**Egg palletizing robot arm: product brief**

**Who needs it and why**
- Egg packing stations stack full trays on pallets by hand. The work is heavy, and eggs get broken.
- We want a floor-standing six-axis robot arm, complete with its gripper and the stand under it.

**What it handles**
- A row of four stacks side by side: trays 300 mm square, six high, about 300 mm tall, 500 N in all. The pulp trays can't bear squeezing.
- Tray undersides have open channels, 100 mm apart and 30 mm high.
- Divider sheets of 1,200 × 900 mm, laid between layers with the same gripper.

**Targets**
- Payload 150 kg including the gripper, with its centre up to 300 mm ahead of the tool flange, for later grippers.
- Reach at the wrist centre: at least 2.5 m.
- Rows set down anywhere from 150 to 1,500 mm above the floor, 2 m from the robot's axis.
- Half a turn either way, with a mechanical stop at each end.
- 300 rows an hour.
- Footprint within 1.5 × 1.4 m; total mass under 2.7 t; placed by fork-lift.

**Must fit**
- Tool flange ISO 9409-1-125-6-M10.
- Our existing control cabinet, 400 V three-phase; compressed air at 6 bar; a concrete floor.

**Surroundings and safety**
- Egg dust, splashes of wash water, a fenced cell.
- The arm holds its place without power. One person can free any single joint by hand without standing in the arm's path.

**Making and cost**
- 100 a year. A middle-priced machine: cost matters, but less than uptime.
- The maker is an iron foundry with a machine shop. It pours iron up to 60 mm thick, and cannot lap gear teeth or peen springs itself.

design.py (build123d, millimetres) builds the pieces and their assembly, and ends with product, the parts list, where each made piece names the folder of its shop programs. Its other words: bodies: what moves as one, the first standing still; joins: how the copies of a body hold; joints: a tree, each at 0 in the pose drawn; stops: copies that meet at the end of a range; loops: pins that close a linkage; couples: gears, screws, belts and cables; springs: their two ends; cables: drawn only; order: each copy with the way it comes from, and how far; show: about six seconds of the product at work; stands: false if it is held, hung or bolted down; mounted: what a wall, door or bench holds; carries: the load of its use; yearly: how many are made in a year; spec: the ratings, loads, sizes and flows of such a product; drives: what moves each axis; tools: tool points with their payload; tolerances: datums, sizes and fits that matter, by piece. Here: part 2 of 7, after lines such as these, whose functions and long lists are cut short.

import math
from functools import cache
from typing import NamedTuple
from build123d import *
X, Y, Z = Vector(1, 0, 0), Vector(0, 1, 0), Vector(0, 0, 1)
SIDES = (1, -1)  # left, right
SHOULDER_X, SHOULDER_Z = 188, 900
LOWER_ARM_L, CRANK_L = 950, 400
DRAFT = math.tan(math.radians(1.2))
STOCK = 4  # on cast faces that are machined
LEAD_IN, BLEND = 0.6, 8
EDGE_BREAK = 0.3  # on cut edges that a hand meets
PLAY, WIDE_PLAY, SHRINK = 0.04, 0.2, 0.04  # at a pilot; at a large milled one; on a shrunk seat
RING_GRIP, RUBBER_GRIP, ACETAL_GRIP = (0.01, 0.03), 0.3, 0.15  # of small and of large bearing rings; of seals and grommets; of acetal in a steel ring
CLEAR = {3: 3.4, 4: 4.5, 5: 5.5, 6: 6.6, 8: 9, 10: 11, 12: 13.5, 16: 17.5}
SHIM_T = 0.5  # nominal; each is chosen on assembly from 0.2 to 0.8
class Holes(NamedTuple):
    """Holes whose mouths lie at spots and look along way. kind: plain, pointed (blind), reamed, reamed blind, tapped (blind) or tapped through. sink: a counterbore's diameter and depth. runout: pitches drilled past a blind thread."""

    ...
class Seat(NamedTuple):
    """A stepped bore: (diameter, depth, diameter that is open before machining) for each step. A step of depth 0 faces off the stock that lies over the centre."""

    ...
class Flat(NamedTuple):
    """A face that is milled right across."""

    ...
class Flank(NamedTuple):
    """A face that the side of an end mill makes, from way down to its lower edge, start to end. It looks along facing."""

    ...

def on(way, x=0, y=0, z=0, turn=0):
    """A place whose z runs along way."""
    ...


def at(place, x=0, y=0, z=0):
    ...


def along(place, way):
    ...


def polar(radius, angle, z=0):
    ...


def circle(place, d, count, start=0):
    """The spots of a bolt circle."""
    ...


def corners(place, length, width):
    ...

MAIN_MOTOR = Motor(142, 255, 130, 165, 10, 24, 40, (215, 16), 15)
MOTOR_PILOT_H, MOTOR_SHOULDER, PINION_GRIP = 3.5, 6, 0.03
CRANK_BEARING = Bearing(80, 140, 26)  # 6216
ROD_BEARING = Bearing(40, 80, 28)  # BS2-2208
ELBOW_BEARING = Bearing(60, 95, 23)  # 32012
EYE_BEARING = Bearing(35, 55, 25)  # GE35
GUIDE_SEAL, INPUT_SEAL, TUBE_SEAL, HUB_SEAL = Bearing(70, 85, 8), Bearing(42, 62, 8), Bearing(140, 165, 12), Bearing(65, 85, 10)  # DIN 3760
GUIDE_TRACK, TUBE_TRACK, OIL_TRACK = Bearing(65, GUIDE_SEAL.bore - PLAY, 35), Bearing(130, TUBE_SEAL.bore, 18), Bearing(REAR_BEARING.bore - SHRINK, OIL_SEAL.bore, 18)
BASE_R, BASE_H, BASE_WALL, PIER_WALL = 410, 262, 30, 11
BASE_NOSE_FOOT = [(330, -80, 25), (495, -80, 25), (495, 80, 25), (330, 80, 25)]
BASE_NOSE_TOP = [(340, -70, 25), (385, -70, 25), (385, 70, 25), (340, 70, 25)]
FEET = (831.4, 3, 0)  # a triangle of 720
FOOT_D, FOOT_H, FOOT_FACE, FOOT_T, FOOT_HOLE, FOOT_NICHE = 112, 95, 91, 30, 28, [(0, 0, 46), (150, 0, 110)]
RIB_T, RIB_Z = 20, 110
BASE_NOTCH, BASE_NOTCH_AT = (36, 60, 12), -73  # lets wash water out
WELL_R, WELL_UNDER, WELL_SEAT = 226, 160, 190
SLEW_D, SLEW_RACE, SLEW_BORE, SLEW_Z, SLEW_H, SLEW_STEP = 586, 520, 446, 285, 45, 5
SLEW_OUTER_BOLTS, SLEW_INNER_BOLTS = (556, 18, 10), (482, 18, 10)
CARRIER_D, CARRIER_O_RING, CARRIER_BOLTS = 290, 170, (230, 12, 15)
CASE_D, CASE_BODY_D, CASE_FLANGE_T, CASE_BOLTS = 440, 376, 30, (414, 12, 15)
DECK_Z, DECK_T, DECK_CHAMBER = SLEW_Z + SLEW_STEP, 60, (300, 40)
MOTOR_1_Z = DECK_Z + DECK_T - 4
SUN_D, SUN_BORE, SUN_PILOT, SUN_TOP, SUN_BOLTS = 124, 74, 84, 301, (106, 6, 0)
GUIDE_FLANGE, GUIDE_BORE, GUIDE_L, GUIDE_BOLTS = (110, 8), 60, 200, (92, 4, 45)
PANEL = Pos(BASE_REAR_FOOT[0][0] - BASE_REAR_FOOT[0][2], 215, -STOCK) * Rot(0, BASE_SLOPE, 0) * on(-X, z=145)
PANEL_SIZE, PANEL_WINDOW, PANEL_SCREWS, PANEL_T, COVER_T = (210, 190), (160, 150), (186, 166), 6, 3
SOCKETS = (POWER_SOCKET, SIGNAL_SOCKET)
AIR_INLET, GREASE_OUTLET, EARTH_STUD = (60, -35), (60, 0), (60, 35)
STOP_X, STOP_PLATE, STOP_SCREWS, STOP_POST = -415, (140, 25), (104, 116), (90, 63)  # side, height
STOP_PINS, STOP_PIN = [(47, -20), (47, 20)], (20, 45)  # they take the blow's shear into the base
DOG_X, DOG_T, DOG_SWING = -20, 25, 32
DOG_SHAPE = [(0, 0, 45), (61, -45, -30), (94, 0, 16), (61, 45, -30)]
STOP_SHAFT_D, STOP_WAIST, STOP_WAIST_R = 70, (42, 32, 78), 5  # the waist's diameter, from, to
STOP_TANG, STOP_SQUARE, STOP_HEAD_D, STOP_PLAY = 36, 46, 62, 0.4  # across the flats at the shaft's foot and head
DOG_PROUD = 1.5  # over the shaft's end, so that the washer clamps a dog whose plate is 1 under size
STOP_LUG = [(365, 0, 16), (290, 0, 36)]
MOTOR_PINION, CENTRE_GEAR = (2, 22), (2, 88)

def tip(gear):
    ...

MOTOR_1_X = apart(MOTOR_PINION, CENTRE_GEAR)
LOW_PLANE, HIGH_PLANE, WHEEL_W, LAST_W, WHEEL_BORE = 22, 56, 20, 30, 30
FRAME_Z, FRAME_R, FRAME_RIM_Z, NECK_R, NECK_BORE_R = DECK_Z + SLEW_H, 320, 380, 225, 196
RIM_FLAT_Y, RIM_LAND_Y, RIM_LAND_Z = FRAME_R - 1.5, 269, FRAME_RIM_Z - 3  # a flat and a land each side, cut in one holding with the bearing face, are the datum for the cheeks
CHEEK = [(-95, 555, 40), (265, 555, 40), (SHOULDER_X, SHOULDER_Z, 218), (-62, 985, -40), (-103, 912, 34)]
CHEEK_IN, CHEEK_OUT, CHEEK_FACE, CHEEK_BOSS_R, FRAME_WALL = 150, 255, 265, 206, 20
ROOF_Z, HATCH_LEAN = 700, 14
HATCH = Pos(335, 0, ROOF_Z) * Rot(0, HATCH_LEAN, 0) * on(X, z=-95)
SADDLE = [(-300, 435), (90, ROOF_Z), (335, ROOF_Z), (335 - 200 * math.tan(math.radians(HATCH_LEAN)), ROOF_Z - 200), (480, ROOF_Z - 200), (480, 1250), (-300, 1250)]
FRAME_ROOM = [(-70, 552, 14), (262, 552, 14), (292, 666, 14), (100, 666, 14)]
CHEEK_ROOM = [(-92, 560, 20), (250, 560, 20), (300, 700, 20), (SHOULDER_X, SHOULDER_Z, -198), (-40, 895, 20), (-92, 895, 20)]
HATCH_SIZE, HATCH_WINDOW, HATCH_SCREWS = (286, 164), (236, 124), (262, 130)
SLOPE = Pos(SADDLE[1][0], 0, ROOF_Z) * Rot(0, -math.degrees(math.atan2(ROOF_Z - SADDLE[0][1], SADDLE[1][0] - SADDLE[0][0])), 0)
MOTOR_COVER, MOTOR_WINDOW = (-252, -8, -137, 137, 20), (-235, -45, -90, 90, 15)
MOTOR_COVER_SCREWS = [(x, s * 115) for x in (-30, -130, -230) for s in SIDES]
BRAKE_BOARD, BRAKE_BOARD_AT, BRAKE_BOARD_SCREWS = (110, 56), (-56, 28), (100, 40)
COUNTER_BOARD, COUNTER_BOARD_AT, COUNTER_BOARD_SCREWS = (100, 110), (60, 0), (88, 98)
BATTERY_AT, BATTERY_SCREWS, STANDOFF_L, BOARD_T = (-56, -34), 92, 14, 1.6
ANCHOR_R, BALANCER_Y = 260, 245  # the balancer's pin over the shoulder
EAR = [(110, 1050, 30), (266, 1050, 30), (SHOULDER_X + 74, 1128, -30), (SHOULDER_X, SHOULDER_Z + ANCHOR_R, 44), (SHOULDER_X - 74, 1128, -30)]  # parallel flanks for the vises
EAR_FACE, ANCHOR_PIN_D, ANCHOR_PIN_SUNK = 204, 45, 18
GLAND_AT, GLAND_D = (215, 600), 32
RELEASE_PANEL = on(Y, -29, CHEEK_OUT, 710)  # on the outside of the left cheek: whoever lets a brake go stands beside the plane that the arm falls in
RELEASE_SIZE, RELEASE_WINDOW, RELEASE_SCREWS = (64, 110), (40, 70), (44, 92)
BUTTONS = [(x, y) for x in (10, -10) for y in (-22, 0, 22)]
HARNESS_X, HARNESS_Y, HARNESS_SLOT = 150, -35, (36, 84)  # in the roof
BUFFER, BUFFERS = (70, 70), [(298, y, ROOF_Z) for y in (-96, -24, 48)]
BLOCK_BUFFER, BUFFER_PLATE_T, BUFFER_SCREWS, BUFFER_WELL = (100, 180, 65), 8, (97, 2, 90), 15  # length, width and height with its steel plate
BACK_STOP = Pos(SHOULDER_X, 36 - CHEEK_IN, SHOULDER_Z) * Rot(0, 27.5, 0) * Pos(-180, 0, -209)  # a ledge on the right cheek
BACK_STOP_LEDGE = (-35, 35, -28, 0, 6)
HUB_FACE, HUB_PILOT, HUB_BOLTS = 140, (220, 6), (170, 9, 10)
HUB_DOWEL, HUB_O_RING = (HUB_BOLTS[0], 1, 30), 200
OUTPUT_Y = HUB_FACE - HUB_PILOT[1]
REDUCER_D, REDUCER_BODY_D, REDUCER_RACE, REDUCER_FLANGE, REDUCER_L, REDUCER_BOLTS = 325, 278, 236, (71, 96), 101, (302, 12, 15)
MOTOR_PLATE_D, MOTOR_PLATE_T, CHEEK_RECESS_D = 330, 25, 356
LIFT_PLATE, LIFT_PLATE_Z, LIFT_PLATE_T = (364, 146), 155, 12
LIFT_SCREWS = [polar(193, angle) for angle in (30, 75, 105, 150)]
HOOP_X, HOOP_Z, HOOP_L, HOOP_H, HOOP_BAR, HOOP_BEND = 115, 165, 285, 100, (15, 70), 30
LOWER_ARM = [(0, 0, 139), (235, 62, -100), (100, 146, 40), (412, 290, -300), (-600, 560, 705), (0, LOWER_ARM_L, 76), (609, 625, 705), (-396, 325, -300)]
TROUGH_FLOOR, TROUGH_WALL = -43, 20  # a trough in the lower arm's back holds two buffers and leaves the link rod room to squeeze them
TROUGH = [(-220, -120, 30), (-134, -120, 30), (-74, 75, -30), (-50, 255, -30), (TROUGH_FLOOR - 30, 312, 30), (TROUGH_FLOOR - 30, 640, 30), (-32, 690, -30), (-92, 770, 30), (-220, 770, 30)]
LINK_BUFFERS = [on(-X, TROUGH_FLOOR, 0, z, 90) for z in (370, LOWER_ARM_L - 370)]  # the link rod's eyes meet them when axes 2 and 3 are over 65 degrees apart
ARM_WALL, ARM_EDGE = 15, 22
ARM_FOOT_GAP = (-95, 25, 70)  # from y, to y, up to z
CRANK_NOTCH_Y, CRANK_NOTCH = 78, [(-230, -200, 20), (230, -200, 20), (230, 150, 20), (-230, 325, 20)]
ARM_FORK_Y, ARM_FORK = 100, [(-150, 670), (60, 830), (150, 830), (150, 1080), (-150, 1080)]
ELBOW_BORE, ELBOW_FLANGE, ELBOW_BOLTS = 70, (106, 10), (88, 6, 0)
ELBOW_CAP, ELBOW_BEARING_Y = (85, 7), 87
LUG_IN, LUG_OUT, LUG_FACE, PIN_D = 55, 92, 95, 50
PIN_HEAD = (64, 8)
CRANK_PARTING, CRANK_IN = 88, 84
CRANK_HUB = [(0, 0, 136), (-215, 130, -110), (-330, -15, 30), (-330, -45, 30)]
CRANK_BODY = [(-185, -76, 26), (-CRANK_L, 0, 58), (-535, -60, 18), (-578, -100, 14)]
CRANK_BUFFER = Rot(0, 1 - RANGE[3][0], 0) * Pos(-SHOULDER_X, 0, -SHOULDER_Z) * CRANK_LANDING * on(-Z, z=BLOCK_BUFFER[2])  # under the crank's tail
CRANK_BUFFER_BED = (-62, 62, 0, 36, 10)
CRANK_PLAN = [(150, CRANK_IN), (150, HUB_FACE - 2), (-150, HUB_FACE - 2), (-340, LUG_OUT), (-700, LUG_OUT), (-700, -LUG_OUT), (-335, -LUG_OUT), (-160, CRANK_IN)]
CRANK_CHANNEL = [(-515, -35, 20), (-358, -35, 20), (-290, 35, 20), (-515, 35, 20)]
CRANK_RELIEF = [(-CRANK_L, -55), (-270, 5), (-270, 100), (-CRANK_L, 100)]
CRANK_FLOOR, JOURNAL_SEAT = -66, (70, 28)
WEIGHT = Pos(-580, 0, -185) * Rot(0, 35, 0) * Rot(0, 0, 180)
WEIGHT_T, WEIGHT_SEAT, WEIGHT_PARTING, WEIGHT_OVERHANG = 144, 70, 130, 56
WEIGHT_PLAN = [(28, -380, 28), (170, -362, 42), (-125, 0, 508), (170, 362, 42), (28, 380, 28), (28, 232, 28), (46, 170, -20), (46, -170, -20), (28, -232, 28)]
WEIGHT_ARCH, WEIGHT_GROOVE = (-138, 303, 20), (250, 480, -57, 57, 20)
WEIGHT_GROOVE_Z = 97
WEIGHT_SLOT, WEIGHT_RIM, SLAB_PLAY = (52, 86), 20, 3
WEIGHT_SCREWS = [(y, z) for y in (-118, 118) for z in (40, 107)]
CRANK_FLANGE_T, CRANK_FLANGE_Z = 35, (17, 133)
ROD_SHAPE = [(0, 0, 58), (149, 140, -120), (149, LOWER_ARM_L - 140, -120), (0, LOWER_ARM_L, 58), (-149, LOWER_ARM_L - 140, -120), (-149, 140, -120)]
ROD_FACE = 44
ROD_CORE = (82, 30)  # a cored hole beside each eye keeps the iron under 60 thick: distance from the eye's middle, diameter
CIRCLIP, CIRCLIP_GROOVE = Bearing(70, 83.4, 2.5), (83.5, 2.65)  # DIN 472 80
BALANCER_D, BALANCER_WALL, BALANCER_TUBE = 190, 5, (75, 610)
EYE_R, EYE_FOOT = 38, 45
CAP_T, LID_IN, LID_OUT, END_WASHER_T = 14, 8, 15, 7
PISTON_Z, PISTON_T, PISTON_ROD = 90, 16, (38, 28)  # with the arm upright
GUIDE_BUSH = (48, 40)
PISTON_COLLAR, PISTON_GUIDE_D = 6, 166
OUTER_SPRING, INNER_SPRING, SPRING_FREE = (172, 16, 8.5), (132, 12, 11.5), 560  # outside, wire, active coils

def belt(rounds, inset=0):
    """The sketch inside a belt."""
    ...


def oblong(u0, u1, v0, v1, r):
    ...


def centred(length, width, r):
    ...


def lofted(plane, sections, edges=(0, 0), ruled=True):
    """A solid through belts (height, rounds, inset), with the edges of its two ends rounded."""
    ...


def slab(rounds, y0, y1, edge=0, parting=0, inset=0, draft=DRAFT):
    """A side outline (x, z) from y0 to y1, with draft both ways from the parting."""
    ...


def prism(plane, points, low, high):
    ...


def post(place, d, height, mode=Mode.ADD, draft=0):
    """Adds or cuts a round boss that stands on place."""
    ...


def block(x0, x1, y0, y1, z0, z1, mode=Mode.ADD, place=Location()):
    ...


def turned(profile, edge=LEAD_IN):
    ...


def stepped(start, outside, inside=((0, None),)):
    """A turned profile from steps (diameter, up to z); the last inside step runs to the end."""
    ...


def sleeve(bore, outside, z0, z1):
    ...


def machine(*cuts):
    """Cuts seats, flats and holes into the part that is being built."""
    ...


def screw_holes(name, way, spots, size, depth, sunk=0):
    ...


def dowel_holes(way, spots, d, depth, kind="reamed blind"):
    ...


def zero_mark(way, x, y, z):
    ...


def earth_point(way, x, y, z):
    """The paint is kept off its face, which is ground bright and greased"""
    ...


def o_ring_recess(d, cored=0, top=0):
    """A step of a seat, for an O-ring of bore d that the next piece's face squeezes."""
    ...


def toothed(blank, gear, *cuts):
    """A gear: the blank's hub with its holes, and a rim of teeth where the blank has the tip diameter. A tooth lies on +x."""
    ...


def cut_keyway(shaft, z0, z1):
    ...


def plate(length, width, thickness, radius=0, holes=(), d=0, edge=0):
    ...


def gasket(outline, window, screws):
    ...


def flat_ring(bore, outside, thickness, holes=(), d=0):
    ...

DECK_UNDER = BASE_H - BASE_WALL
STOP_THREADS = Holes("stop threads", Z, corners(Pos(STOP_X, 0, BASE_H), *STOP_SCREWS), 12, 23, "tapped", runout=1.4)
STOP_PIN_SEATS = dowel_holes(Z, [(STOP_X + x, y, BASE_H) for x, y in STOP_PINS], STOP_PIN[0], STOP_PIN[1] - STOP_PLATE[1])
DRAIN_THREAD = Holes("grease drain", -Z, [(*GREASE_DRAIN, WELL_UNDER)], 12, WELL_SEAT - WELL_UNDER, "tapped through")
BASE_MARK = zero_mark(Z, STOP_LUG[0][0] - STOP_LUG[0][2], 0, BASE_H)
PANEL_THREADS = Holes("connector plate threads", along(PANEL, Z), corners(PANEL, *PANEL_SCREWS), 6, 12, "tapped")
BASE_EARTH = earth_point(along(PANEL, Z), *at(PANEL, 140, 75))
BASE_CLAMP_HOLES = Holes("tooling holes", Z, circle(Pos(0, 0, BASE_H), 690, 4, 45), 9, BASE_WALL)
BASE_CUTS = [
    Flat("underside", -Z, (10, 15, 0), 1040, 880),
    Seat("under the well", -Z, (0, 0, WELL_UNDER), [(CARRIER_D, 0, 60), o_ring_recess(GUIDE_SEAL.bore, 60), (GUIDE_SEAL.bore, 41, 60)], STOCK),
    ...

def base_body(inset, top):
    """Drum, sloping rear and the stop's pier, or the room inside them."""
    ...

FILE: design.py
@cache
def base_outside():
    pad = [(0, 0, FOOT_D / 2), (-70, 0, 100)]
    with BuildPart() as part:
        add(base_body(0, BASE_H))
        add(lofted(Plane.XY, [(-STOCK, BASE_NOSE_FOOT, 0), (BASE_H - 20, BASE_NOSE_TOP, 0)], (0, 10)))
        for angle in (0, 120, 240):
            foot = Rot(0, 0, angle) * Pos(FEET[0] / 2, 0, 0)
            add(foot * lofted(Plane.XY, [(-STOCK, pad, 0), (FOOT_H + 3, pad, 3)], (0, 8)))
            add(foot * lofted(Plane.XY, [(FOOT_H + 3, FOOT_NICHE, 0), (BASE_H + 1, FOOT_NICHE, -5)]), mode=Mode.SUBTRACT)
        post(Pos(0, 0, BASE_H), SLEW_D + 18, SLEW_Z + 4 + STOCK - BASE_H, draft=0.1)
        fillet(part.edges(Select.LAST).filter_by(GeomType.CIRCLE).sort_by(Axis.Z)[0], 2 * BLEND)
        seat = WELL_SEAT + 6 + STOCK
        add(turned([(0, seat), (CARRIER_D + 30, seat), (CARRIER_D + 46, seat - 16), (2 * WELL_R - 16, seat - 16), (2 * WELL_R, seat - 8), (2 * WELL_R + 6, BASE_H), (SLEW_RACE + 4, BASE_H + 6), (SLEW_RACE + 8, 300), (0, 300)], 0), mode=Mode.SUBTRACT)
    return part.part


@cache
def base_room():
    with BuildPart() as part:
        add(base_body(BASE_WALL, DECK_UNDER))
        add(lofted(Plane.XY, [(-STOCK, oblong(300, 495, -82, 82, 12), 0), (FOOT_H - FOOT_T, oblong(300, 464, -79, 79, 12), 0)]))
        add(turned([(0, WELL_UNDER - STOCK), (CARRIER_D - 14, WELL_UNDER - STOCK), (CARRIER_D - 6, WELL_UNDER + 2), (2 * WELL_R + 14, WELL_UNDER + 2), (2 * WELL_R + 40, WELL_UNDER + 16), (2 * WELL_R + 46, BASE_H), (0, BASE_H)], 0), mode=Mode.SUBTRACT)
        for angle in (0, 120, 240):
            foot = Rot(0, 0, angle) * Pos(FEET[0] / 2, 0, 0)
            post(foot * Pos(0, 0, -10), FOOT_HOLE + 2 * BASE_WALL, FOOT_H, Mode.SUBTRACT)
            add(foot * lofted(Plane.XY, [(FOOT_H - FOOT_T, FOOT_NICHE, 2 - RIB_T), (BASE_H, FOOT_NICHE, -BASE_WALL)]), mode=Mode.SUBTRACT)
            block(WELL_R - 40, BASE_R, -RIB_T / 2, RIB_T / 2, RIB_Z, BASE_H, Mode.SUBTRACT, Rot(0, 0, angle))
        post(Pos(0, 0, WELL_UNDER - 10), 60, WELL_SEAT - WELL_UNDER + 20)
        add(Rot(0, 0, BASE_NOTCH_AT - 90) * slab(centred(*BASE_NOTCH), BASE_R - 2 * BASE_WALL, BASE_R + BASE_WALL, draft=0))
    return part.part


@cache
def base_casting():
    with BuildPart() as part:
        add(base_outside())
        add(base_room(), mode=Mode.SUBTRACT)
        add(PANEL * Pos(0, 0, -45) * plate(*PANEL_WINDOW, 46, 12), mode=Mode.SUBTRACT)
        for spot in circle(Pos(0, 0, -10), *FEET):
            post(Pos(spot), FOOT_HOLE, FOOT_H + 20, Mode.SUBTRACT)
    return part.part


def make_base():
    with BuildPart() as part:
        add(base_casting())
        machine(BASE_CLAMP_HOLES, *BASE_CUTS, PANEL_THREADS, BASE_EARTH, STOP_PIN_SEATS, DRAIN_THREAD, BASE_MARK)
    return part.part


STOP_HOLES = [
    screw_holes("screw holes", Z, corners(Pos(0, 0, STOP_PLATE[1]), *STOP_SCREWS), STOP_THREADS.d, STOP_PLATE[1]),
    dowel_holes(Z, [(x, y, STOP_PLATE[1]) for x, y in STOP_PINS], STOP_PIN[0], STOP_PLATE[1], "reamed"),
]
POST_BORES = [Seat("shaft bore", way, (0, 0, z), [(STOP_SHAFT_D, STOP_POST[1] / 2 + 1, 0)]) for way, z in ((Z, STOP_POST[1]), (-Z, 0))]
KEEPER_THREAD = Holes("keeper thread", -X, [(-STOP_POST[0] / 2, 0, STOP_WAIST[1] - STOP_PLATE[1] + 5)], 8, 12, "tapped through")  # its screw reaches into the waist and keeps the shaft in
DOG_Z = STOP_PLATE[1] + STOP_POST[1] + STOP_PLAY
STOP_SHAFT = stepped(1, [(STOP_SHAFT_D - WIDE_PLAY, DOG_Z), (STOP_HEAD_D, DOG_Z + DOG_T - DOG_PROUD)])
DOG_THREAD = Holes("end thread", Z, [(0, 0, DOG_Z + DOG_T - DOG_PROUD)], 16, 22, "tapped")
STOP_SHAFT_FLATS = [
    Flank(name, way, *(facing * across / 2 + facing.cross(Z) * s * (d / 2 + 8) + Z * z for s in SIDES), facing, DOG_T, over=(d - across) / 2)
    for name, way, z, d, across, facings in (("tang", -Z, STOP_PLATE[1], STOP_SHAFT_D, STOP_TANG, (Y, -Y)), ("square", Z, DOG_Z, STOP_HEAD_D, STOP_SQUARE, (X, Y, -X, -Y)))
    for facing in facings
]


def make_stop_plate():
    """The shaft's tang swings in its window, between two wedges."""
    side, thickness = STOP_PLATE
    apex = Y * STOP_TANG / 2 / math.cos(math.radians(DOG_SWING))
    with BuildPart() as part:
        add(plate(side, side, thickness, 14))
        with BuildSketch(Pos(DOG_X, 0)) as window:
            Circle(STOP_SHAFT_D / 2 + STOP_PLAY)
            with PolarLocations(0, 2):
                Polygon(apex, apex + polar(side, DOG_SWING), apex + polar(side, 180 - DOG_SWING), align=None, mode=Mode.SUBTRACT)
            fillet(window.vertices().filter_by(lambda v: abs(v.X) < 1), 10)
        extrude(amount=thickness, mode=Mode.SUBTRACT)
        machine(*STOP_HOLES)
    return part.part


def make_stop_post():
    side, height = STOP_POST
    with BuildPart() as part:
        add(plate(side, side, height))
        machine(*POST_BORES, KEEPER_THREAD)
    return part.part


def make_stop_shaft():
    """Turns in grease with the dog until its tang meets the plate; in an overrun its waist twists, and so takes the blow."""
    d, low, high = STOP_WAIST
    with BuildPart() as part:
        add(turned(STOP_SHAFT))
        with BuildSketch(Plane.XZ):
            add(belt(oblong(d / 2, STOP_SHAFT_D, low, high, STOP_WAIST_R)))
        revolve(axis=Axis.Z, mode=Mode.SUBTRACT)
        for cut in (*STOP_SHAFT_FLATS, DOG_THREAD):
            machine(cut)
    return part.part


def make_stop_dog():
    """The frame's lug swings it aside as far as its shaft lets it, so that axis 1 meets its stop a degree past half a turn either way."""
    with BuildPart() as part:
        with BuildSketch():
            add(belt(DOG_SHAPE))
            RectangleRounded(STOP_SQUARE + STOP_PLAY, STOP_SQUARE + STOP_PLAY, 3, mode=Mode.SUBTRACT)
        extrude(amount=DOG_T)
    return part.part


SOCKET_THREADS = Holes("socket threads", Z, [spot for socket in SOCKETS for spot in corners(Pos(socket.x, 0, PANEL_T), *socket.screws)], 4, PANEL_T, "tapped through")
EARTH_THREAD = Holes("earth thread", Z, [(*EARTH_STUD, PANEL_T)], 6, PANEL_T, "tapped through")
AIR_THREAD = Holes("air inlet and grease outlet threads", Z, [(*spot, PANEL_T) for spot in (AIR_INLET, GREASE_OUTLET)], 14, PANEL_T, "tapped through")


def make_connector_plate():
    with BuildPart() as part:
        add(plate(*PANEL_SIZE, PANEL_T, 10, corners(Pos(), *PANEL_SCREWS), CLEAR[6]))
        add([Pos(socket.x, 0) * plate(*socket.cutout, PANEL_T, 2) for socket in SOCKETS], mode=Mode.SUBTRACT)
        machine(SOCKET_THREADS, EARTH_THREAD, AIR_THREAD)
    return part.part


def make_connector_gasket():
    return gasket(centred(*PANEL_SIZE, 10), centred(*PANEL_WINDOW, 12), corners(Pos(), *PANEL_SCREWS))


GUIDE_TRACK_Z = GUIDE_L - GUIDE_TRACK.width
CABLE_GUIDE = stepped(-GUIDE_FLANGE[1], [(GUIDE_FLANGE[0], 0), (GUIDE_SEAL.bore - 0.1, GUIDE_TRACK_Z), (GUIDE_TRACK.bore + ACETAL_GRIP, GUIDE_L)], [(GUIDE_BORE, None)])
GUIDE_HOLES = screw_holes("screw holes", -Z, circle(Pos(0, 0, -GUIDE_FLANGE[1]), *GUIDE_BOLTS), 6, GUIDE_FLANGE[1])


def make_cable_guide():
    with BuildPart() as part:
        add(turned(CABLE_GUIDE))
        machine(GUIDE_HOLES)
    return part.part


def track_profile(track, stock=0):
    """The taper at its upper end leads the seal's lip on."""
    bore, outside = track.bore - stock, track.outside + stock
    return [(bore, 0), (outside, 0), (outside, track.width - 0.8 - stock), (track.outside - 0.8, track.width), (bore, track.width)]


def make_seal_track(track):
    return turned(track_profile(track), 0)


def make_guide_ring():
    """Spreads the screws' force over the cable guide's flange."""
    return flat_ring(GUIDE_SEAL.bore, GUIDE_FLANGE[0], COVER_T, circle(Pos(), *GUIDE_BOLTS), CLEAR[6])


MOTOR_1_SEAT = MOTOR_1_Z - DECK_Z
MOTOR_1_THREADS = Holes("motor threads", Z, circle(Pos(MOTOR_1_X, 0, MOTOR_1_SEAT), MAIN_MOTOR.circle, 4, 45), 10, MOTOR_1_SEAT - 12, "tapped through")  # they open above the grease
DECK_OIL_THREADS = Holes("grease plugs", Z, [polar(120, 148 * s, DECK_T - 2) for s in SIDES], 12, DECK_T - 2 - DECK_CHAMBER[1], "tapped through")
DECK_D, DECK_CORE_D = SLEW_BORE - 2 * PLAY, SUN_BORE - 2 * STOCK
DECK_CUTS = [
    Seat("reducer pilot", -Z, (0, 0, 0), [(SLEW_BORE + 14, 0, CASE_BODY_D - 2 * STOCK), o_ring_recess(CASE_BODY_D, CASE_BODY_D - 2 * STOCK), (CASE_BODY_D, 12, CASE_BODY_D - 2 * STOCK)], STOCK),
    Seat("seal seat", -Z, (0, 0, DECK_CHAMBER[1]), [(GUIDE_SEAL.outside, GUIDE_SEAL.width, DECK_CORE_D), (SUN_BORE, DECK_T - DECK_CHAMBER[1], DECK_CORE_D)]),
    Seat("frame face", Z, (0, 0, DECK_T), [(SLEW_BORE, 0, 2 * NECK_BORE_R - 10)], STOCK),
    Seat("motor seat", Z, (MOTOR_1_X, 0, MOTOR_1_SEAT), [(190, 0, 0), o_ring_recess(MAIN_MOTOR.pilot), (MAIN_MOTOR.pilot, 4, 0), (54, MOTOR_1_SEAT - DECK_CHAMBER[1] + 1, 0)], DECK_T - MOTOR_1_SEAT),
    screw_holes("reducer screws", Z, circle(Pos(0, 0, DECK_T), *CASE_BOLTS), 12, DECK_T),
    MOTOR_1_THREADS,
]


def deck_outside():
    rough, top = SLEW_BORE + 2 * STOCK, DECK_T + STOCK
    return turned([(0, -STOCK), (rough + 1, -STOCK), (rough - 2, DECK_T - 8), (rough - 22, top), (2 * NECK_BORE_R, top), (2 * NECK_BORE_R - 12, DECK_T - 2), (0, DECK_T - 2)], 0)


def deck_casting():
    pilot, (chamber, roof) = CASE_BODY_D - 2 * STOCK, DECK_CHAMBER
    with BuildPart() as part:
        add(deck_outside())
        add(turned([(0, -STOCK), (pilot + 1, -STOCK), (pilot, 13), (chamber + 30, 13), (chamber, roof), (DECK_CORE_D, roof), (DECK_CORE_D, DECK_T), (0, DECK_T)], 0), mode=Mode.SUBTRACT)
    return part.part


def make_motor_deck():
    """Closes axis 1's gear chamber, carries motor 1, and centres bearing, reducer and frame on each other."""
    with BuildPart() as part:
        add(deck_casting())
        post(Pos(), DECK_D, DECK_T, Mode.INTERSECT)
        machine(*DECK_CUTS, DECK_OIL_THREADS)
    return part.part


def make_deck_shim():
    """Matches the reducer's height to the slewing bearing's, so that neither strains the other."""
    return flat_ring(2 * NECK_BORE_R, SLEW_BORE - 2, SHIM_T, circle(Pos(), *CASE_BOLTS), CLEAR[12])


CENTRE_GEAR_T = WHEEL_W + 5
CENTRE_GEAR_BLANK = stepped(0, [(SUN_D, CENTRE_GEAR_T - WHEEL_W), (tip(CENTRE_GEAR), CENTRE_GEAR_T)], [(SUN_PILOT, None)])
CENTRE_GEAR_HOLES = screw_holes("screw holes", Z, circle(Pos(0, 0, CENTRE_GEAR_T), *SUN_BOLTS), 8, CENTRE_GEAR_T, 9)


def make_centre_gear():
    return toothed(CENTRE_GEAR_BLANK, CENTRE_GEAR, CENTRE_GEAR_HOLES)


PINION_TEETH, PINION_BORE = (-MAIN_MOTOR.shaft_l, -LOW_PLANE), MAIN_MOTOR.shaft - PINION_GRIP
MOTOR_PINION_BLANK = stepped(PINION_TEETH[0], [(tip(MOTOR_PINION), PINION_TEETH[1]), (37, -MOTOR_SHOULDER)], [(PINION_BORE, None)])


@cache
def make_motor_pinion():
    with BuildPart() as part:
        add(toothed(MOTOR_PINION_BLANK, MOTOR_PINION))
        cut_keyway(MAIN_MOTOR.shaft, PINION_TEETH[0], 0)
    return part.part


# ================================================================ turning frame


def cheek(side, y, x=0, z=0):
    return Vector(SHOULDER_X + x, side * y, SHOULDER_Z + z)


REDUCER_SEAT_Y = OUTPUT_Y + REDUCER_FLANGE[0]
RECESS_DEPTH = CHEEK_FACE - REDUCER_SEAT_Y
SLEW_THREADS = Holes("bearing threads", -Z, circle(Pos(0, 0, FRAME_Z), *SLEW_INNER_BOLTS), 12, 26, "tapped")
CASE_THREADS = Holes("reducer threads", -Z, circle(Pos(0, 0, DECK_Z + DECK_T + SHIM_T), *CASE_BOLTS), 12, 23, "tapped")
REDUCER_THREADS = {s: Holes("reducer threads", Y * s, circle(on(Y * s, *cheek(s, REDUCER_SEAT_Y)), *REDUCER_BOLTS), 12, 26, "tapped") for s in SIDES}
LIFT_THREADS = {s: Holes("bracket threads", Y * s, [cheek(s, CHEEK_FACE, p.X, p.Y) for p in LIFT_SCREWS], 10, 21, "tapped") for s in SIDES}
ANCHOR_THREAD = {s: Holes("balancer pin thread", Y * s, [cheek(s, EAR_FACE - ANCHOR_PIN_SUNK, z=ANCHOR_R)], 16, EAR_FACE - ANCHOR_PIN_SUNK - CHEEK_IN, "tapped through") for s in SIDES}
HATCH_THREADS = Holes("hatch threads", along(HATCH, Z), corners(HATCH, *HATCH_SCREWS), 6, 12, "tapped")
RELEASE_THREADS = Holes("release panel threads", Y, corners(RELEASE_PANEL, *RELEASE_SCREWS), 6, 12, "tapped")
BUFFER_THREADS = [
    Holes("buffer threads", Z, BUFFERS, 10, 15, "tapped"),
    Holes("rear buffer thread", along(BACK_STOP, Z), [BACK_STOP.position], 10, 15, "tapped"),
]
MOTOR_COVER_THREADS = Holes("motor cover threads", along(SLOPE, Z), [at(SLOPE, *spot) for spot in MOTOR_COVER_SCREWS], 6, 11, "tapped")
FRAME_EARTH = earth_point(Z, HARNESS_X, 75, ROOF_Z)
HOME_MARK = zero_mark(X, STOP_LUG[0][0] + STOP_LUG[0][2], 0, FRAME_Z + 18)
EAR_MARK = zero_mark(Z, *cheek(-1, CHEEK_IN + 10, z=ANCHOR_R + 40.6))
SHOULDER_HOLES = [dowel_holes(Y * s, [(CHEEK[-1][0], s * CHEEK_OUT, CHEEK[-1][1])], 20, 10) for s in SIDES]  # locate a calibration fixture on each cheek's rear shoulder
FRAME_CUTS = [Seat("bearing face and deck pilot", -Z, (0, 0, FRAME_Z), [(2 * FRAME_R + 10, 0, 2 * NECK_BORE_R), (SLEW_BORE + WIDE_PLAY, DECK_Z + DECK_T + SHIM_T - FRAME_Z, 2 * NECK_BORE_R)], STOCK), SLEW_THREADS, CASE_THREADS]
for s in SIDES:
    cored = REDUCER_BODY_D - 2 * STOCK
    FRAME_CUTS += [
        Seat("reducer seat", Y * s, cheek(s, CHEEK_FACE), [(2 * CHEEK_BOSS_R + 8, 0, 344), (CHEEK_RECESS_D, RECESS_DEPTH - STOCK, 344), (CHEEK_RECESS_D, RECESS_DEPTH, cored), (REDUCER_BODY_D, CHEEK_FACE - CHEEK_IN + 1, cored)], STOCK),
        Seat("balancer pin seat", Y * s, cheek(s, EAR_FACE, z=ANCHOR_R), [(64, 0, 0), (ANCHOR_PIN_D, ANCHOR_PIN_SUNK, 0)], STOCK),
        REDUCER_THREADS[s],
        LIFT_THREADS[s],
        ANCHOR_THREAD[s],
        Flank("flat on the rim", -Z, *(Vector(x, s * RIM_FLAT_Y, FRAME_RIM_Z) for x in (-60, 60)), Y * s, FRAME_RIM_Z - FRAME_Z + STOCK, over=STOCK),
        Holes("gland thread", Y * s, [(GLAND_AT[0], s * CHEEK_OUT, GLAND_AT[1])], GLAND_D, FRAME_WALL, "tapped through"),
    ]


@cache
def frame_outside():
    with BuildPart() as part:
        with BuildSketch(Plane.XZ) as neck:
            Polygon((0, FRAME_Z - STOCK), (FRAME_R, FRAME_Z - STOCK), (FRAME_R, FRAME_RIM_Z), (NECK_R, FRAME_RIM_Z), (NECK_R, 560), (0, 600), align=None)
            fillet(neck.vertices().filter_by(lambda v: FRAME_RIM_Z - 10 < v.Y < FRAME_RIM_Z + 10), 14)
        revolve(axis=Axis.Z)
        add(prism(Plane.XZ, [SADDLE[0], SADDLE[1], (SADDLE[0][0], ROOF_Z)], -FRAME_R, FRAME_R), mode=Mode.SUBTRACT)
        add(slab(CHEEK, -CHEEK_OUT, CHEEK_OUT, 22))
        add(slab(EAR, -EAR_FACE - STOCK, EAR_FACE + STOCK, 6))
        fillet(part.edges(Select.NEW), BLEND)
        for s in SIDES:
            post(on(Y * s, *cheek(s, CHEEK_FACE + STOCK - 40)), 2 * CHEEK_BOSS_R, 40, draft=0.05)
            fillet(part.edges(Select.NEW), BLEND)
        add(lofted(Plane.XY, [(z, STOP_LUG, 0) for z in (FRAME_Z + 4, FRAME_RIM_Z - 1)], (3, 3)))
    return part.part


@cache
def frame_room():
    inner = CHEEK_OUT - FRAME_WALL
    with BuildPart() as part:
        post(Pos(0, 0, FRAME_Z - 10), 2 * NECK_BORE_R, 235)
        add(prism(Plane.XZ, [(x, z - 24) for x, z in (SADDLE[0], SADDLE[1], (SADDLE[0][0], ROOF_Z))], -FRAME_R, FRAME_R), mode=Mode.SUBTRACT)
        add(slab(FRAME_ROOM, -inner, inner, draft=0))
        add([slab(CHEEK_ROOM, *sorted((s * (CHEEK_IN + FRAME_WALL), s * inner)), draft=0) for s in SIDES])
        add(HATCH * Pos(0, 0, -40) * plate(*HATCH_WINDOW, 41, 10))
        add(RELEASE_PANEL * Pos(0, 0, -30) * plate(*RELEASE_WINDOW, 31, 6))
        extrude(SLOPE * Pos(0, 0, -30) * belt(oblong(*MOTOR_WINDOW)), 31)
        add(Pos(HARNESS_X, HARNESS_Y, ROOF_Z - 30) * plate(*HARNESS_SLOT, 31, 10))
    return part.part


@cache
def frame_casting():
    rough = stepped(0, [(REDUCER_BODY_D - 2 * STOCK, REDUCER_SEAT_Y + STOCK), (CHEEK_RECESS_D - 2 * STOCK, CHEEK_FACE + 10)])
    with BuildPart() as part:
        add(frame_outside())
        add(prism(Plane.XZ, SADDLE, -CHEEK_IN, CHEEK_IN), mode=Mode.SUBTRACT)
        add(BACK_STOP * slab(oblong(*BACK_STOP_LEDGE), -BUFFER[0] / 2 - 5, BUFFER[0] / 2 - 2, draft=0))
        add(frame_room(), mode=Mode.SUBTRACT)
        for s in SIDES:
            add(on(Y * s, *cheek(s, 0)) * turned(rough, 0), mode=Mode.SUBTRACT)
    return part.part


def make_turning_frame():
    with BuildPart() as part:
        add(frame_casting())
        machine(*FRAME_CUTS, HATCH_THREADS, RELEASE_THREADS, FRAME_EARTH, *BUFFER_THREADS, MOTOR_COVER_THREADS, *SHOULDER_HOLES, HOME_MARK, EAR_MARK)
        for s in SIDES:
            block(-FRAME_R, FRAME_R, *sorted((s * RIM_LAND_Y, s * FRAME_R)), RIM_LAND_Z, FRAME_RIM_Z + 1, Mode.SUBTRACT)
    return part.part


def make_motor_cover():
    """Under it motor 1 lifts out, and axis 1's grease plugs and the harness are reached."""
    with BuildPart() as part:
        extrude(belt(oblong(*MOTOR_COVER)), COVER_T)
        with Locations(*MOTOR_COVER_SCREWS):
            Hole(CLEAR[6] / 2)
    return part.part


def make_cover_gasket():
    return gasket(oblong(*MOTOR_COVER), oblong(*MOTOR_WINDOW), MOTOR_COVER_SCREWS)


PLATE_RECESS = REDUCER_L - REDUCER_FLANGE[1] + 0.5
PLATE_MOTOR_THREADS = Holes("motor threads", Z, circle(Pos(0, 0, MOTOR_PLATE_T - 1), MAIN_MOTOR.circle, 4, 45), 10, 12.5, "tapped", runout=1.6)  # blind, as grease lies behind
PLATE_OIL_THREADS = Holes("grease plugs", Z, circle(Pos(0, 0, MOTOR_PLATE_T), 240, 2, 0), 12, MOTOR_PLATE_T - PLATE_RECESS, "tapped through")
PLATE_JACK_THREADS = Holes("jacking threads", Z, circle(Pos(0, 0, MOTOR_PLATE_T), REDUCER_BOLTS[0], 4, 0), 8, MOTOR_PLATE_T, "tapped through")
MOTOR_PLATE_CUTS = [
    Seat("reducer pilot and seal seat", -Z, (0, 0, 0), [o_ring_recess(REDUCER_BODY_D, 40), (REDUCER_BODY_D, PLATE_RECESS, 40), (INPUT_SEAL.outside, PLATE_RECESS + INPUT_SEAL.width, 40), (50, MOTOR_PLATE_T + 0.5, 40)]),
    Seat("motor seat", Z, (0, 0, MOTOR_PLATE_T), [(196, 1, 50), (MAIN_MOTOR.pilot, 5, 50)]),
    screw_holes("reducer screws", Z, circle(Pos(0, 0, MOTOR_PLATE_T), *REDUCER_BOLTS), 12, MOTOR_PLATE_T, 13),
    PLATE_MOTOR_THREADS,
    PLATE_OIL_THREADS,
]


@cache
def make_motor_plate():
    with BuildPart() as part:
        post(Pos(), MOTOR_PLATE_D, MOTOR_PLATE_T)
        machine(PLATE_JACK_THREADS, *MOTOR_PLATE_CUTS)
    return part.part


def make_lifting_plate():
    return plate(*LIFT_PLATE, LIFT_PLATE_T, 10, [(p.X, p.Y - LIFT_PLATE_Z) for p in LIFT_SCREWS], CLEAR[10], EDGE_BREAK)


@cache
def make_lifting_hoop():
    """A fork-lift's tine goes through two of these."""
    with BuildPart() as part:
        with BuildLine(Plane.YZ):
            FilletPolyline((-HOOP_H / 2, 0), (-HOOP_H / 2, HOOP_L), (HOOP_H / 2, HOOP_L), (HOOP_H / 2, 0), radius=HOOP_BEND)
        with BuildSketch(Pos(0, -HOOP_H / 2)):
            Rectangle(HOOP_BAR[1], HOOP_BAR[0])
        sweep()
    return part.part


STANDOFFS = corners(Pos(*BRAKE_BOARD_AT, COVER_T), *BRAKE_BOARD_SCREWS) + corners(Pos(*COUNTER_BOARD_AT, COVER_T), *COUNTER_BOARD_SCREWS)
STANDOFF_HOLES = Holes("standoff holes", Z, STANDOFFS, 4.2, COVER_T)
BATTERY_THREADS = Holes("battery threads", -Z, circle(Pos(*BATTERY_AT), BATTERY_SCREWS, 2), 3, COVER_T, "tapped through")
BUTTON_THREADS = Holes("button threads", Z, [(x, y, COVER_T) for x, y in BUTTONS], 14, COVER_T, "tapped through")


def make_hatch():
    with BuildPart() as part:
        add(plate(*HATCH_SIZE, COVER_T, 10, corners(Pos(), *HATCH_SCREWS), CLEAR[6]))
        machine(STANDOFF_HOLES, BATTERY_THREADS)
    return part.part


def make_hatch_gasket():
    return gasket(centred(*HATCH_SIZE, 10), centred(*HATCH_WINDOW, 10), corners(Pos(), *HATCH_SCREWS))


def make_release_panel():
    with BuildPart() as part:
        add(plate(*RELEASE_SIZE, COVER_T, 8, corners(Pos(), *RELEASE_SCREWS), CLEAR[6]))
        machine(BUTTON_THREADS)
    return part.part


def make_release_gasket():
    return gasket(centred(*RELEASE_SIZE, 8), centred(*RELEASE_WINDOW, 6), corners(Pos(), *RELEASE_SCREWS))


def make_brake_board():
    return plate(*BRAKE_BOARD, BOARD_T, holes=corners(Pos(), *BRAKE_BOARD_SCREWS), d=3.2)


# ================================================================ lower arm


def hub_cuts(side):
    """Where a shoulder reducer's output is screwed on."""
    return [
        Seat("reducer pilot", Y * side, (0, side * HUB_FACE, 0), [(276, 0, 0), (*HUB_PILOT, 0)], STOCK),
        Holes("reducer threads", Y * side, circle(on(Y * side, y=side * OUTPUT_Y), *HUB_BOLTS), 16, 25, "tapped"),
        dowel_holes(Y * side, circle(on(Y * side, y=side * OUTPUT_Y), *HUB_DOWEL), 10, 12),
    ]


ELBOW_THREADS = {s: Holes("elbow shaft threads", Y * s, circle(on(Y * s, 0, s * HUB_FACE, LOWER_ARM_L), *ELBOW_BOLTS), 8, 18, "tapped") for s in SIDES}
ARM_CLAMP_HOLES = [Holes("tooling holes", Y * s, [(0, s * (HUB_FACE - 2), z) for z in (400, 540, 680)], 9, ARM_WALL + 1) for s in SIDES]
ARM_CLIP_THREAD = Holes("harness clip thread", -Y, [(0, 2 - HUB_FACE, 645)], 8, ARM_WALL, "tapped through")
ARM_EARTH = earth_point(-Z, 100, HARNESS_Y, ARM_FOOT_GAP[2])
LINK_BUFFER_THREADS = Holes("buffer threads", -X, [spot for place in LINK_BUFFERS for spot in circle(place, *BUFFER_SCREWS)], 8, 14, "tapped")
ARM_MARKS = [zero_mark(-Y, 0, 2 - HUB_FACE, ANCHOR_R + 50), zero_mark(Z, 0, -ARM_FORK_Y - 8, LOWER_ARM_L + 73.7)]
LOWER_ARM_CUTS = [
    ARM_CLIP_THREAD,
    Holes("way for the clip's key", Y, [(x, -y, z) for x, y, z in ARM_CLIP_THREAD.spots], 9, ARM_WALL + 1),
    *hub_cuts(-1),
    Seat("crank bearing seat", Y, (0, CRANK_NOTCH_Y, 0), [(CRANK_BEARING.sliding_seat, CRANK_BEARING.width + 1.5, 120)]),  # the ring floats, so that each reducer locates its own link
    *[Seat("elbow bore", Y * s, (0, s * HUB_FACE, LOWER_ARM_L), [(124, 0, 60), (ELBOW_BORE, HUB_FACE - ARM_FORK_Y + 1, 60)], STOCK) for s in SIDES],
    *ELBOW_THREADS.values(),
]


@cache
def lower_arm_outside():
    with BuildPart() as part:
        add(slab(LOWER_ARM, 2 - HUB_FACE, HUB_FACE - 2, ARM_EDGE))
        add(lofted(Plane.XZ, [(-CRANK_NOTCH_Y, CRANK_NOTCH, 0), (-HUB_FACE, CRANK_NOTCH, -3)], (10, 0)), mode=Mode.SUBTRACT)
        post(on(-Y, y=20 - HUB_FACE - STOCK), 246, 20, draft=0.05)
        for s in SIDES:
            post(on(Y * s, 0, s * (HUB_FACE + STOCK - 20), LOWER_ARM_L), 114, 20, draft=0.05)
    return part.part


@cache
def lower_arm_room():
    inner = HUB_FACE - 2 - ARM_WALL
    with BuildPart() as part:
        add(slab(LOWER_ARM, -inner, inner, 10, inset=ARM_WALL))
        add(prism(Plane.XZ, [(-150, 100), (150, 100), (150, 812), (66, 812), (-150, 648)], -HUB_FACE, HUB_FACE), mode=Mode.INTERSECT)
        add(slab(CRANK_NOTCH, CRANK_NOTCH_Y - ARM_WALL - 3, HUB_FACE, inset=-ARM_WALL - 3, draft=0), mode=Mode.SUBTRACT)
        add(Pos(0, sum(ARM_FOOT_GAP[:2]) / 2, ARM_FOOT_GAP[2] - 5) * plate(150, 96, 40, 20))
        add(Pos(0, 0, 660) * plate(120, 160, 180, 20))
        add(slab(TROUGH, -HUB_FACE, HUB_FACE, inset=-TROUGH_WALL, draft=0), mode=Mode.SUBTRACT)
    return part.part

@cache
def lower_arm_casting():
    with BuildPart() as part:
        add(lower_arm_outside())
        add(lower_arm_room(), mode=Mode.SUBTRACT)
        block(-200, 200, *ARM_FOOT_GAP[:2], -200, ARM_FOOT_GAP[2], Mode.SUBTRACT)
        add(slab(TROUGH, -ARM_FORK_Y, ARM_FORK_Y, draft=0), mode=Mode.SUBTRACT)
        add(prism(Plane.XZ, ARM_FORK, -ARM_FORK_Y, ARM_FORK_Y), mode=Mode.SUBTRACT)
        post(on(Y), 120, HUB_FACE, Mode.SUBTRACT)
        post(on(Y, 0, -150, LOWER_ARM_L), 60, 300, Mode.SUBTRACT)
    return part.part


def make_lower_arm():
    with BuildPart() as part:
        add(lower_arm_casting())
        machine(*ARM_CLAMP_HOLES, *LOWER_ARM_CUTS, LINK_BUFFER_THREADS, ARM_EARTH, *ARM_MARKS)
    return part.part


EYE_IN, EYE_OUT = BALANCER_Y - EYE_BEARING.width / 2, BALANCER_Y + EYE_BEARING.width / 2
ELBOW_SHAFT = stepped(ELBOW_BEARING_Y - ELBOW_BEARING.width, [(ELBOW_BEARING.journal, ELBOW_BEARING_Y), (ELBOW_BORE - PLAY, HUB_FACE + SHIM_T), (ELBOW_FLANGE[0], HUB_FACE + ELBOW_FLANGE[1]), (60, EYE_IN - 6), (41, EYE_IN), (EYE_BEARING.bore - PLAY / 2, EYE_OUT - 0.5)])
ELBOW_SHAFT_CUTS = [
    screw_holes("flange screws", -Z, circle(Pos(0, 0, HUB_FACE + SHIM_T), *ELBOW_BOLTS), 8, ELBOW_FLANGE[1] - SHIM_T),
    Holes("end thread", Z, [(0, 0, EYE_OUT - 0.5)], 16, 28, "tapped"),
]


@cache
def make_elbow_shaft():
    """Carries an elbow bearing on its inner end and a balancer on its outer."""
    with BuildPart() as part:
        add(turned(ELBOW_SHAFT))
        machine(*ELBOW_SHAFT_CUTS)
    return part.part


def make_elbow_shim():
    """Two of these halves go under an elbow shaft's flange from the side, with the shaft in place, and set the bearings' preload."""
    with BuildPart() as part:
        add(flat_ring(ELBOW_BORE + 0.4, ELBOW_FLANGE[0], SHIM_T, circle(Pos(), *ELBOW_BOLTS), CLEAR[8]))
        split(bisect_by=Plane.YZ.offset(0.5))
    return part.part


# ================================================================ crank, counterweight and link rod

PIN_SEATS = [Seat("rod pin bore", Y * s, (-CRANK_L, s * LUG_FACE, 0), [(96, 0, 40), (PIN_D, LUG_FACE - LUG_IN + 1, 40)], STOCK) for s in SIDES]
WEIGHT_HOLES = Holes("counterweight screws", along(WEIGHT, X), [at(WEIGHT, WEIGHT_SEAT, y, z) for y, z in WEIGHT_SCREWS], CLEAR[16], CRANK_FLANGE_T)
CRANK_BUFFER_THREADS = Holes("buffer threads", along(CRANK_BUFFER, Z), circle(CRANK_BUFFER, *BUFFER_SCREWS), 8, 14, "tapped")
CRANK_CLAMP_HOLES = [Holes("tooling hole", Y, [(-200, 128, -20)], 9, 46), *[Holes("tooling holes", Y * s, [(x, s * LUG_OUT, -50) for x in (-365, -475)], 9, LUG_OUT - LUG_IN) for s in SIDES]]
CRANK_CUTS = [*hub_cuts(1), Seat("journal seat", -Y, (0, CRANK_IN + 2, 0), [(100, 0, 0), (*JOURNAL_SEAT, 0)], 2), *PIN_SEATS]
for s in SIDES:
    for name, x, y, facing in (("counterweight pad", WEIGHT_SEAT, CRANK_PARTING - 1, X), ("screw face", WEIGHT_SEAT - CRANK_FLANGE_T, LUG_FACE + 8, -X)):
        CRANK_CUTS.append(Flank(name, Y * s, *(at(WEIGHT, x, -s * y, z) for z in CRANK_FLANGE_Z), along(WEIGHT, facing), HUB_FACE - y))


@cache
def crank_outside():
    flange = oblong(WEIGHT_SEAT - CRANK_FLANGE_T - 6, WEIGHT_SEAT + 8, CRANK_FLANGE_Z[0] + 2, CRANK_FLANGE_Z[1] - 2, 10)
    with BuildPart() as part:
        add(slab(CRANK_HUB, CRANK_IN - 1, HUB_FACE + 5, parting=CRANK_PARTING))
        add(slab(CRANK_BODY, -LUG_OUT - 1, LUG_OUT + 1, parting=CRANK_PARTING))
        add(prism(Plane.XY, CRANK_PLAN, -200, 200), mode=Mode.INTERSECT)
        post(on(Y, y=HUB_FACE + STOCK - 10), 262, 10, draft=0.1)
        add(WEIGHT * slab(flange, 1 - HUB_FACE, HUB_FACE - 1, parting=-CRANK_PARTING))
        for s in SIDES:
            post(on(Y * s, -CRANK_L, s * (LUG_FACE + STOCK - 10)), 86, 10, draft=0.1)
    return part.part


def crank_recess():
    """Between the two pads that the counterweight lies on."""
    return WEIGHT * slab(oblong(WEIGHT_SEAT - 8, WEIGHT_SEAT + 60, 0, WEIGHT_T + 20, 10), -CRANK_PARTING, CRANK_PARTING, parting=-CRANK_PARTING)


@cache
def crank_casting():
    with BuildPart() as part:
        add(crank_outside())
        add(crank_recess(), mode=Mode.SUBTRACT)
        add(CRANK_BUFFER * slab(oblong(*CRANK_BUFFER_BED), -ARM_FORK_Y, ARM_FORK_Y, draft=0), mode=Mode.SUBTRACT)
        add(lofted(Plane.XY, [(CRANK_FLOOR, CRANK_CHANNEL, 0), (100, CRANK_CHANNEL, 0)], (10, 0)), mode=Mode.SUBTRACT)
        add(prism(Plane.XZ, CRANK_RELIEF, 5 - LUG_IN, LUG_IN - 5), mode=Mode.SUBTRACT)
        post(on(Y, -CRANK_L, -110), 40, 220, Mode.SUBTRACT)
    return part.part


def make_crank():
    with BuildPart() as part:
        add(crank_casting())
        machine(*CRANK_CLAMP_HOLES, *CRANK_CUTS, WEIGHT_HOLES, CRANK_BUFFER_THREADS)
    return part.part


CRANK_JOURNAL = stepped(CRANK_NOTCH_Y - CRANK_BEARING.width, [(CRANK_BEARING.journal, CRANK_NOTCH_Y), (92, CRANK_IN + 2), (JOURNAL_SEAT[0] + SHRINK, CRANK_IN + JOURNAL_SEAT[1])], [(40, None)])


def make_crank_journal():
    return turned(CRANK_JOURNAL)


WEIGHT_THREADS = Holes("crank threads", -X, [(WEIGHT_SEAT, y, z) for y, z in WEIGHT_SCREWS], 16, 30, "tapped")
WEIGHT_CUTS = [Flat("crank face", -X, (WEIGHT_SEAT, 0, WEIGHT_T / 2), 300, WEIGHT_T + 20), WEIGHT_THREADS]


def weight_plan(z):
    """The outline at a height; the arched face leans out toward the parting."""
    return [(x + WEIGHT_OVERHANG * z / WEIGHT_PARTING * (r > 30), y, r) for x, y, r in WEIGHT_PLAN]


def weight_slot(inset):
    """Its sides run straight out at the front."""
    return lofted(Plane.XY, [(z, [(x - 90 * (r < 30), y, r) for x, y, r in weight_plan(z)[:5]], inset) for z in WEIGHT_SLOT])


@cache
def counterweight_outside():
    widest = weight_plan(WEIGHT_PARTING)
    with BuildPart() as part:
        add(lofted(Plane.XY, [(0, WEIGHT_PLAN, WEIGHT_PARTING * DRAFT), (WEIGHT_PARTING, widest, 0), (WEIGHT_T, widest, 0.5)], (10, 10)))
        post(Pos(WEIGHT_ARCH[0], 0, -1), 2 * WEIGHT_ARCH[1], WEIGHT_ARCH[2] + 1, Mode.SUBTRACT, 0.3)
    return part.part


@cache
def counterweight_casting():
    with BuildPart() as part:
        add(counterweight_outside())
        add(lofted(Plane.XY, [(WEIGHT_GROOVE_Z, oblong(*WEIGHT_GROOVE), 6), (WEIGHT_T + 1, oblong(*WEIGHT_GROOVE), 0)], (6, 0)), mode=Mode.SUBTRACT)  # clears the link rod
        add(weight_slot(WEIGHT_RIM), mode=Mode.SUBTRACT)
    return part.part


def make_counterweight():
    with BuildPart() as part:
        add(counterweight_casting())
        machine(*WEIGHT_CUTS)
    return part.part


def make_counterweight_slab():
    """Lies in epoxy, and the crank's pads shut it in."""
    low, high, front = WEIGHT_SLOT[0], WEIGHT_SLOT[1] - SLAB_PLAY, STOCK + 1
    inset = WEIGHT_RIM + SLAB_PLAY
    plan = weight_plan(low)
    rounds = [(x - (inset - front) * (r < 30), y, r - inset) for x, y, r in plan[:5]] + [(x + front, y, r) for x, y, r in plan[5:]]
    return lofted(Plane.XY, [(low, rounds, 0), (high, rounds, (high - low) * DRAFT)], (0, 3))


ROD_CLAMP_HOLES = Holes("tooling holes", Y, [(0, ROD_FACE - 2, z) for z in (200, LOWER_ARM_L - 200)], 9, 2 * ROD_FACE - 4)
ROD_CUTS = [Seat("bearing seat", Y, (0, ROD_FACE, z), [(112, 0, 62), (ROD_BEARING.seat, ROD_FACE + ROD_BEARING.width / 2, 62), (70, 2 * ROD_FACE - 1.5, 62)], STOCK) for z in (0, LOWER_ARM_L)]


@cache
def link_rod_outside():
    with BuildPart() as part:
        add(slab(ROD_SHAPE, 2 - ROD_FACE, ROD_FACE - 2, 10))
        for z in (0, LOWER_ARM_L):
            post(on(Y, 0, ROD_FACE + STOCK - 14, z), 102, 14, draft=0.05)
    return part.part


@cache
def link_rod_casting():
    with BuildPart() as part:
        add(link_rod_outside())
        for z in (0, LOWER_ARM_L):
            post(on(Y, 0, -60, z), 62, 120, Mode.SUBTRACT)
        for z in (ROD_CORE[0], LOWER_ARM_L - ROD_CORE[0]):
            post(on(Y, 0, -60, z), ROD_CORE[1], 120, Mode.SUBTRACT)
    return part.part


def make_link_rod():
    with BuildPart() as part:
        add(link_rod_casting())
        machine(ROD_CLAMP_HOLES, *ROD_CUTS)
        for z in (0, LOWER_ARM_L):
            post(on(Y, 0, ROD_BEARING.width / 2, z), *CIRCLIP_GROOVE, Mode.SUBTRACT)
    return part.part


PIN_END = LUG_FACE - 22
ROD_PIN = stepped(-LUG_FACE - PIN_HEAD[1], [(PIN_HEAD[0], -LUG_FACE), (PIN_D - PLAY, -ROD_BEARING.width / 2), (ROD_BEARING.bore - PLAY / 2, ROD_BEARING.width / 2 - 1), (36 - PLAY, PIN_END)])
PIN_THREAD = Holes("end thread", Z, [(0, 0, PIN_END)], 16, 28, "tapped")
PIN_SLEEVE = stepped(ROD_BEARING.width / 2, [(PIN_D - PLAY, LUG_FACE), (PIN_HEAD[0], LUG_FACE + PIN_HEAD[1])], [(36, PIN_END + 3), (CLEAR[16], None)])


@cache
def make_rod_pin():
    with BuildPart() as part:
        add(turned(ROD_PIN))
        machine(PIN_THREAD)
    return part.part


def make_pin_sleeve():
    """Drawn onto the pin by one screw, it clamps the rod's bearing."""
    return turned(PIN_SLEEVE)


# ================================================================ balancers

BALANCER_BORE = BALANCER_D - 2 * BALANCER_WALL
ANCHOR_PIN = stepped(EAR_FACE - ANCHOR_PIN_SUNK, [(ANCHOR_PIN_D - PLAY, EYE_IN - 6), (41, EYE_IN), (EYE_BEARING.bore - PLAY / 2, EYE_OUT - 0.5)], [(CLEAR[16], None)])
END_WASHER = stepped(0, [(41, 2), (62, END_WASHER_T)], [(CLEAR[16], None)])  # wider than the bearing, so that the eye stays on
BALANCER_CAP = [(CLEAR[12], EYE_FOOT), (128, EYE_FOOT), (BALANCER_D - 20, 62), (BALANCER_D, 70), (BALANCER_D, BALANCER_TUBE[0]), (BALANCER_BORE - 0.4, BALANCER_TUBE[0]), (BALANCER_BORE - 0.4, 85), (160, 85), (160, 74), (122, EYE_FOOT + CAP_T), (CLEAR[12], EYE_FOOT + CAP_T)]
JACKING_THREADS = Holes("jacking threads", -Z, circle(Pos(0, 0, EYE_FOOT), 104, 2), 10, CAP_T, "tapped through")  # before and behind the eye
BALANCER_DRAINS = Holes("drains", Z, circle(Pos(0, 0, LID_OUT), INNER_SPRING[0] + 4, 2), 6, LID_IN + LID_OUT)  # they also vent it
BALANCER_LID = stepped(LID_OUT - GUIDE_BUSH[1], [(104, -LID_IN), (BALANCER_BORE - 0.4, 0), (BALANCER_D, LID_OUT)], [(GUIDE_BUSH[0], None)])
ROD_BUSH = stepped(-4, [(74, 0), (GUIDE_BUSH[0] + SHRINK, GUIDE_BUSH[1])], [(PISTON_ROD[0] + 0.25, None)])
PISTON_GUIDE = sleeve(PISTON_GUIDE_D, BALANCER_BORE - 1.6, PISTON_COLLAR, PISTON_T)
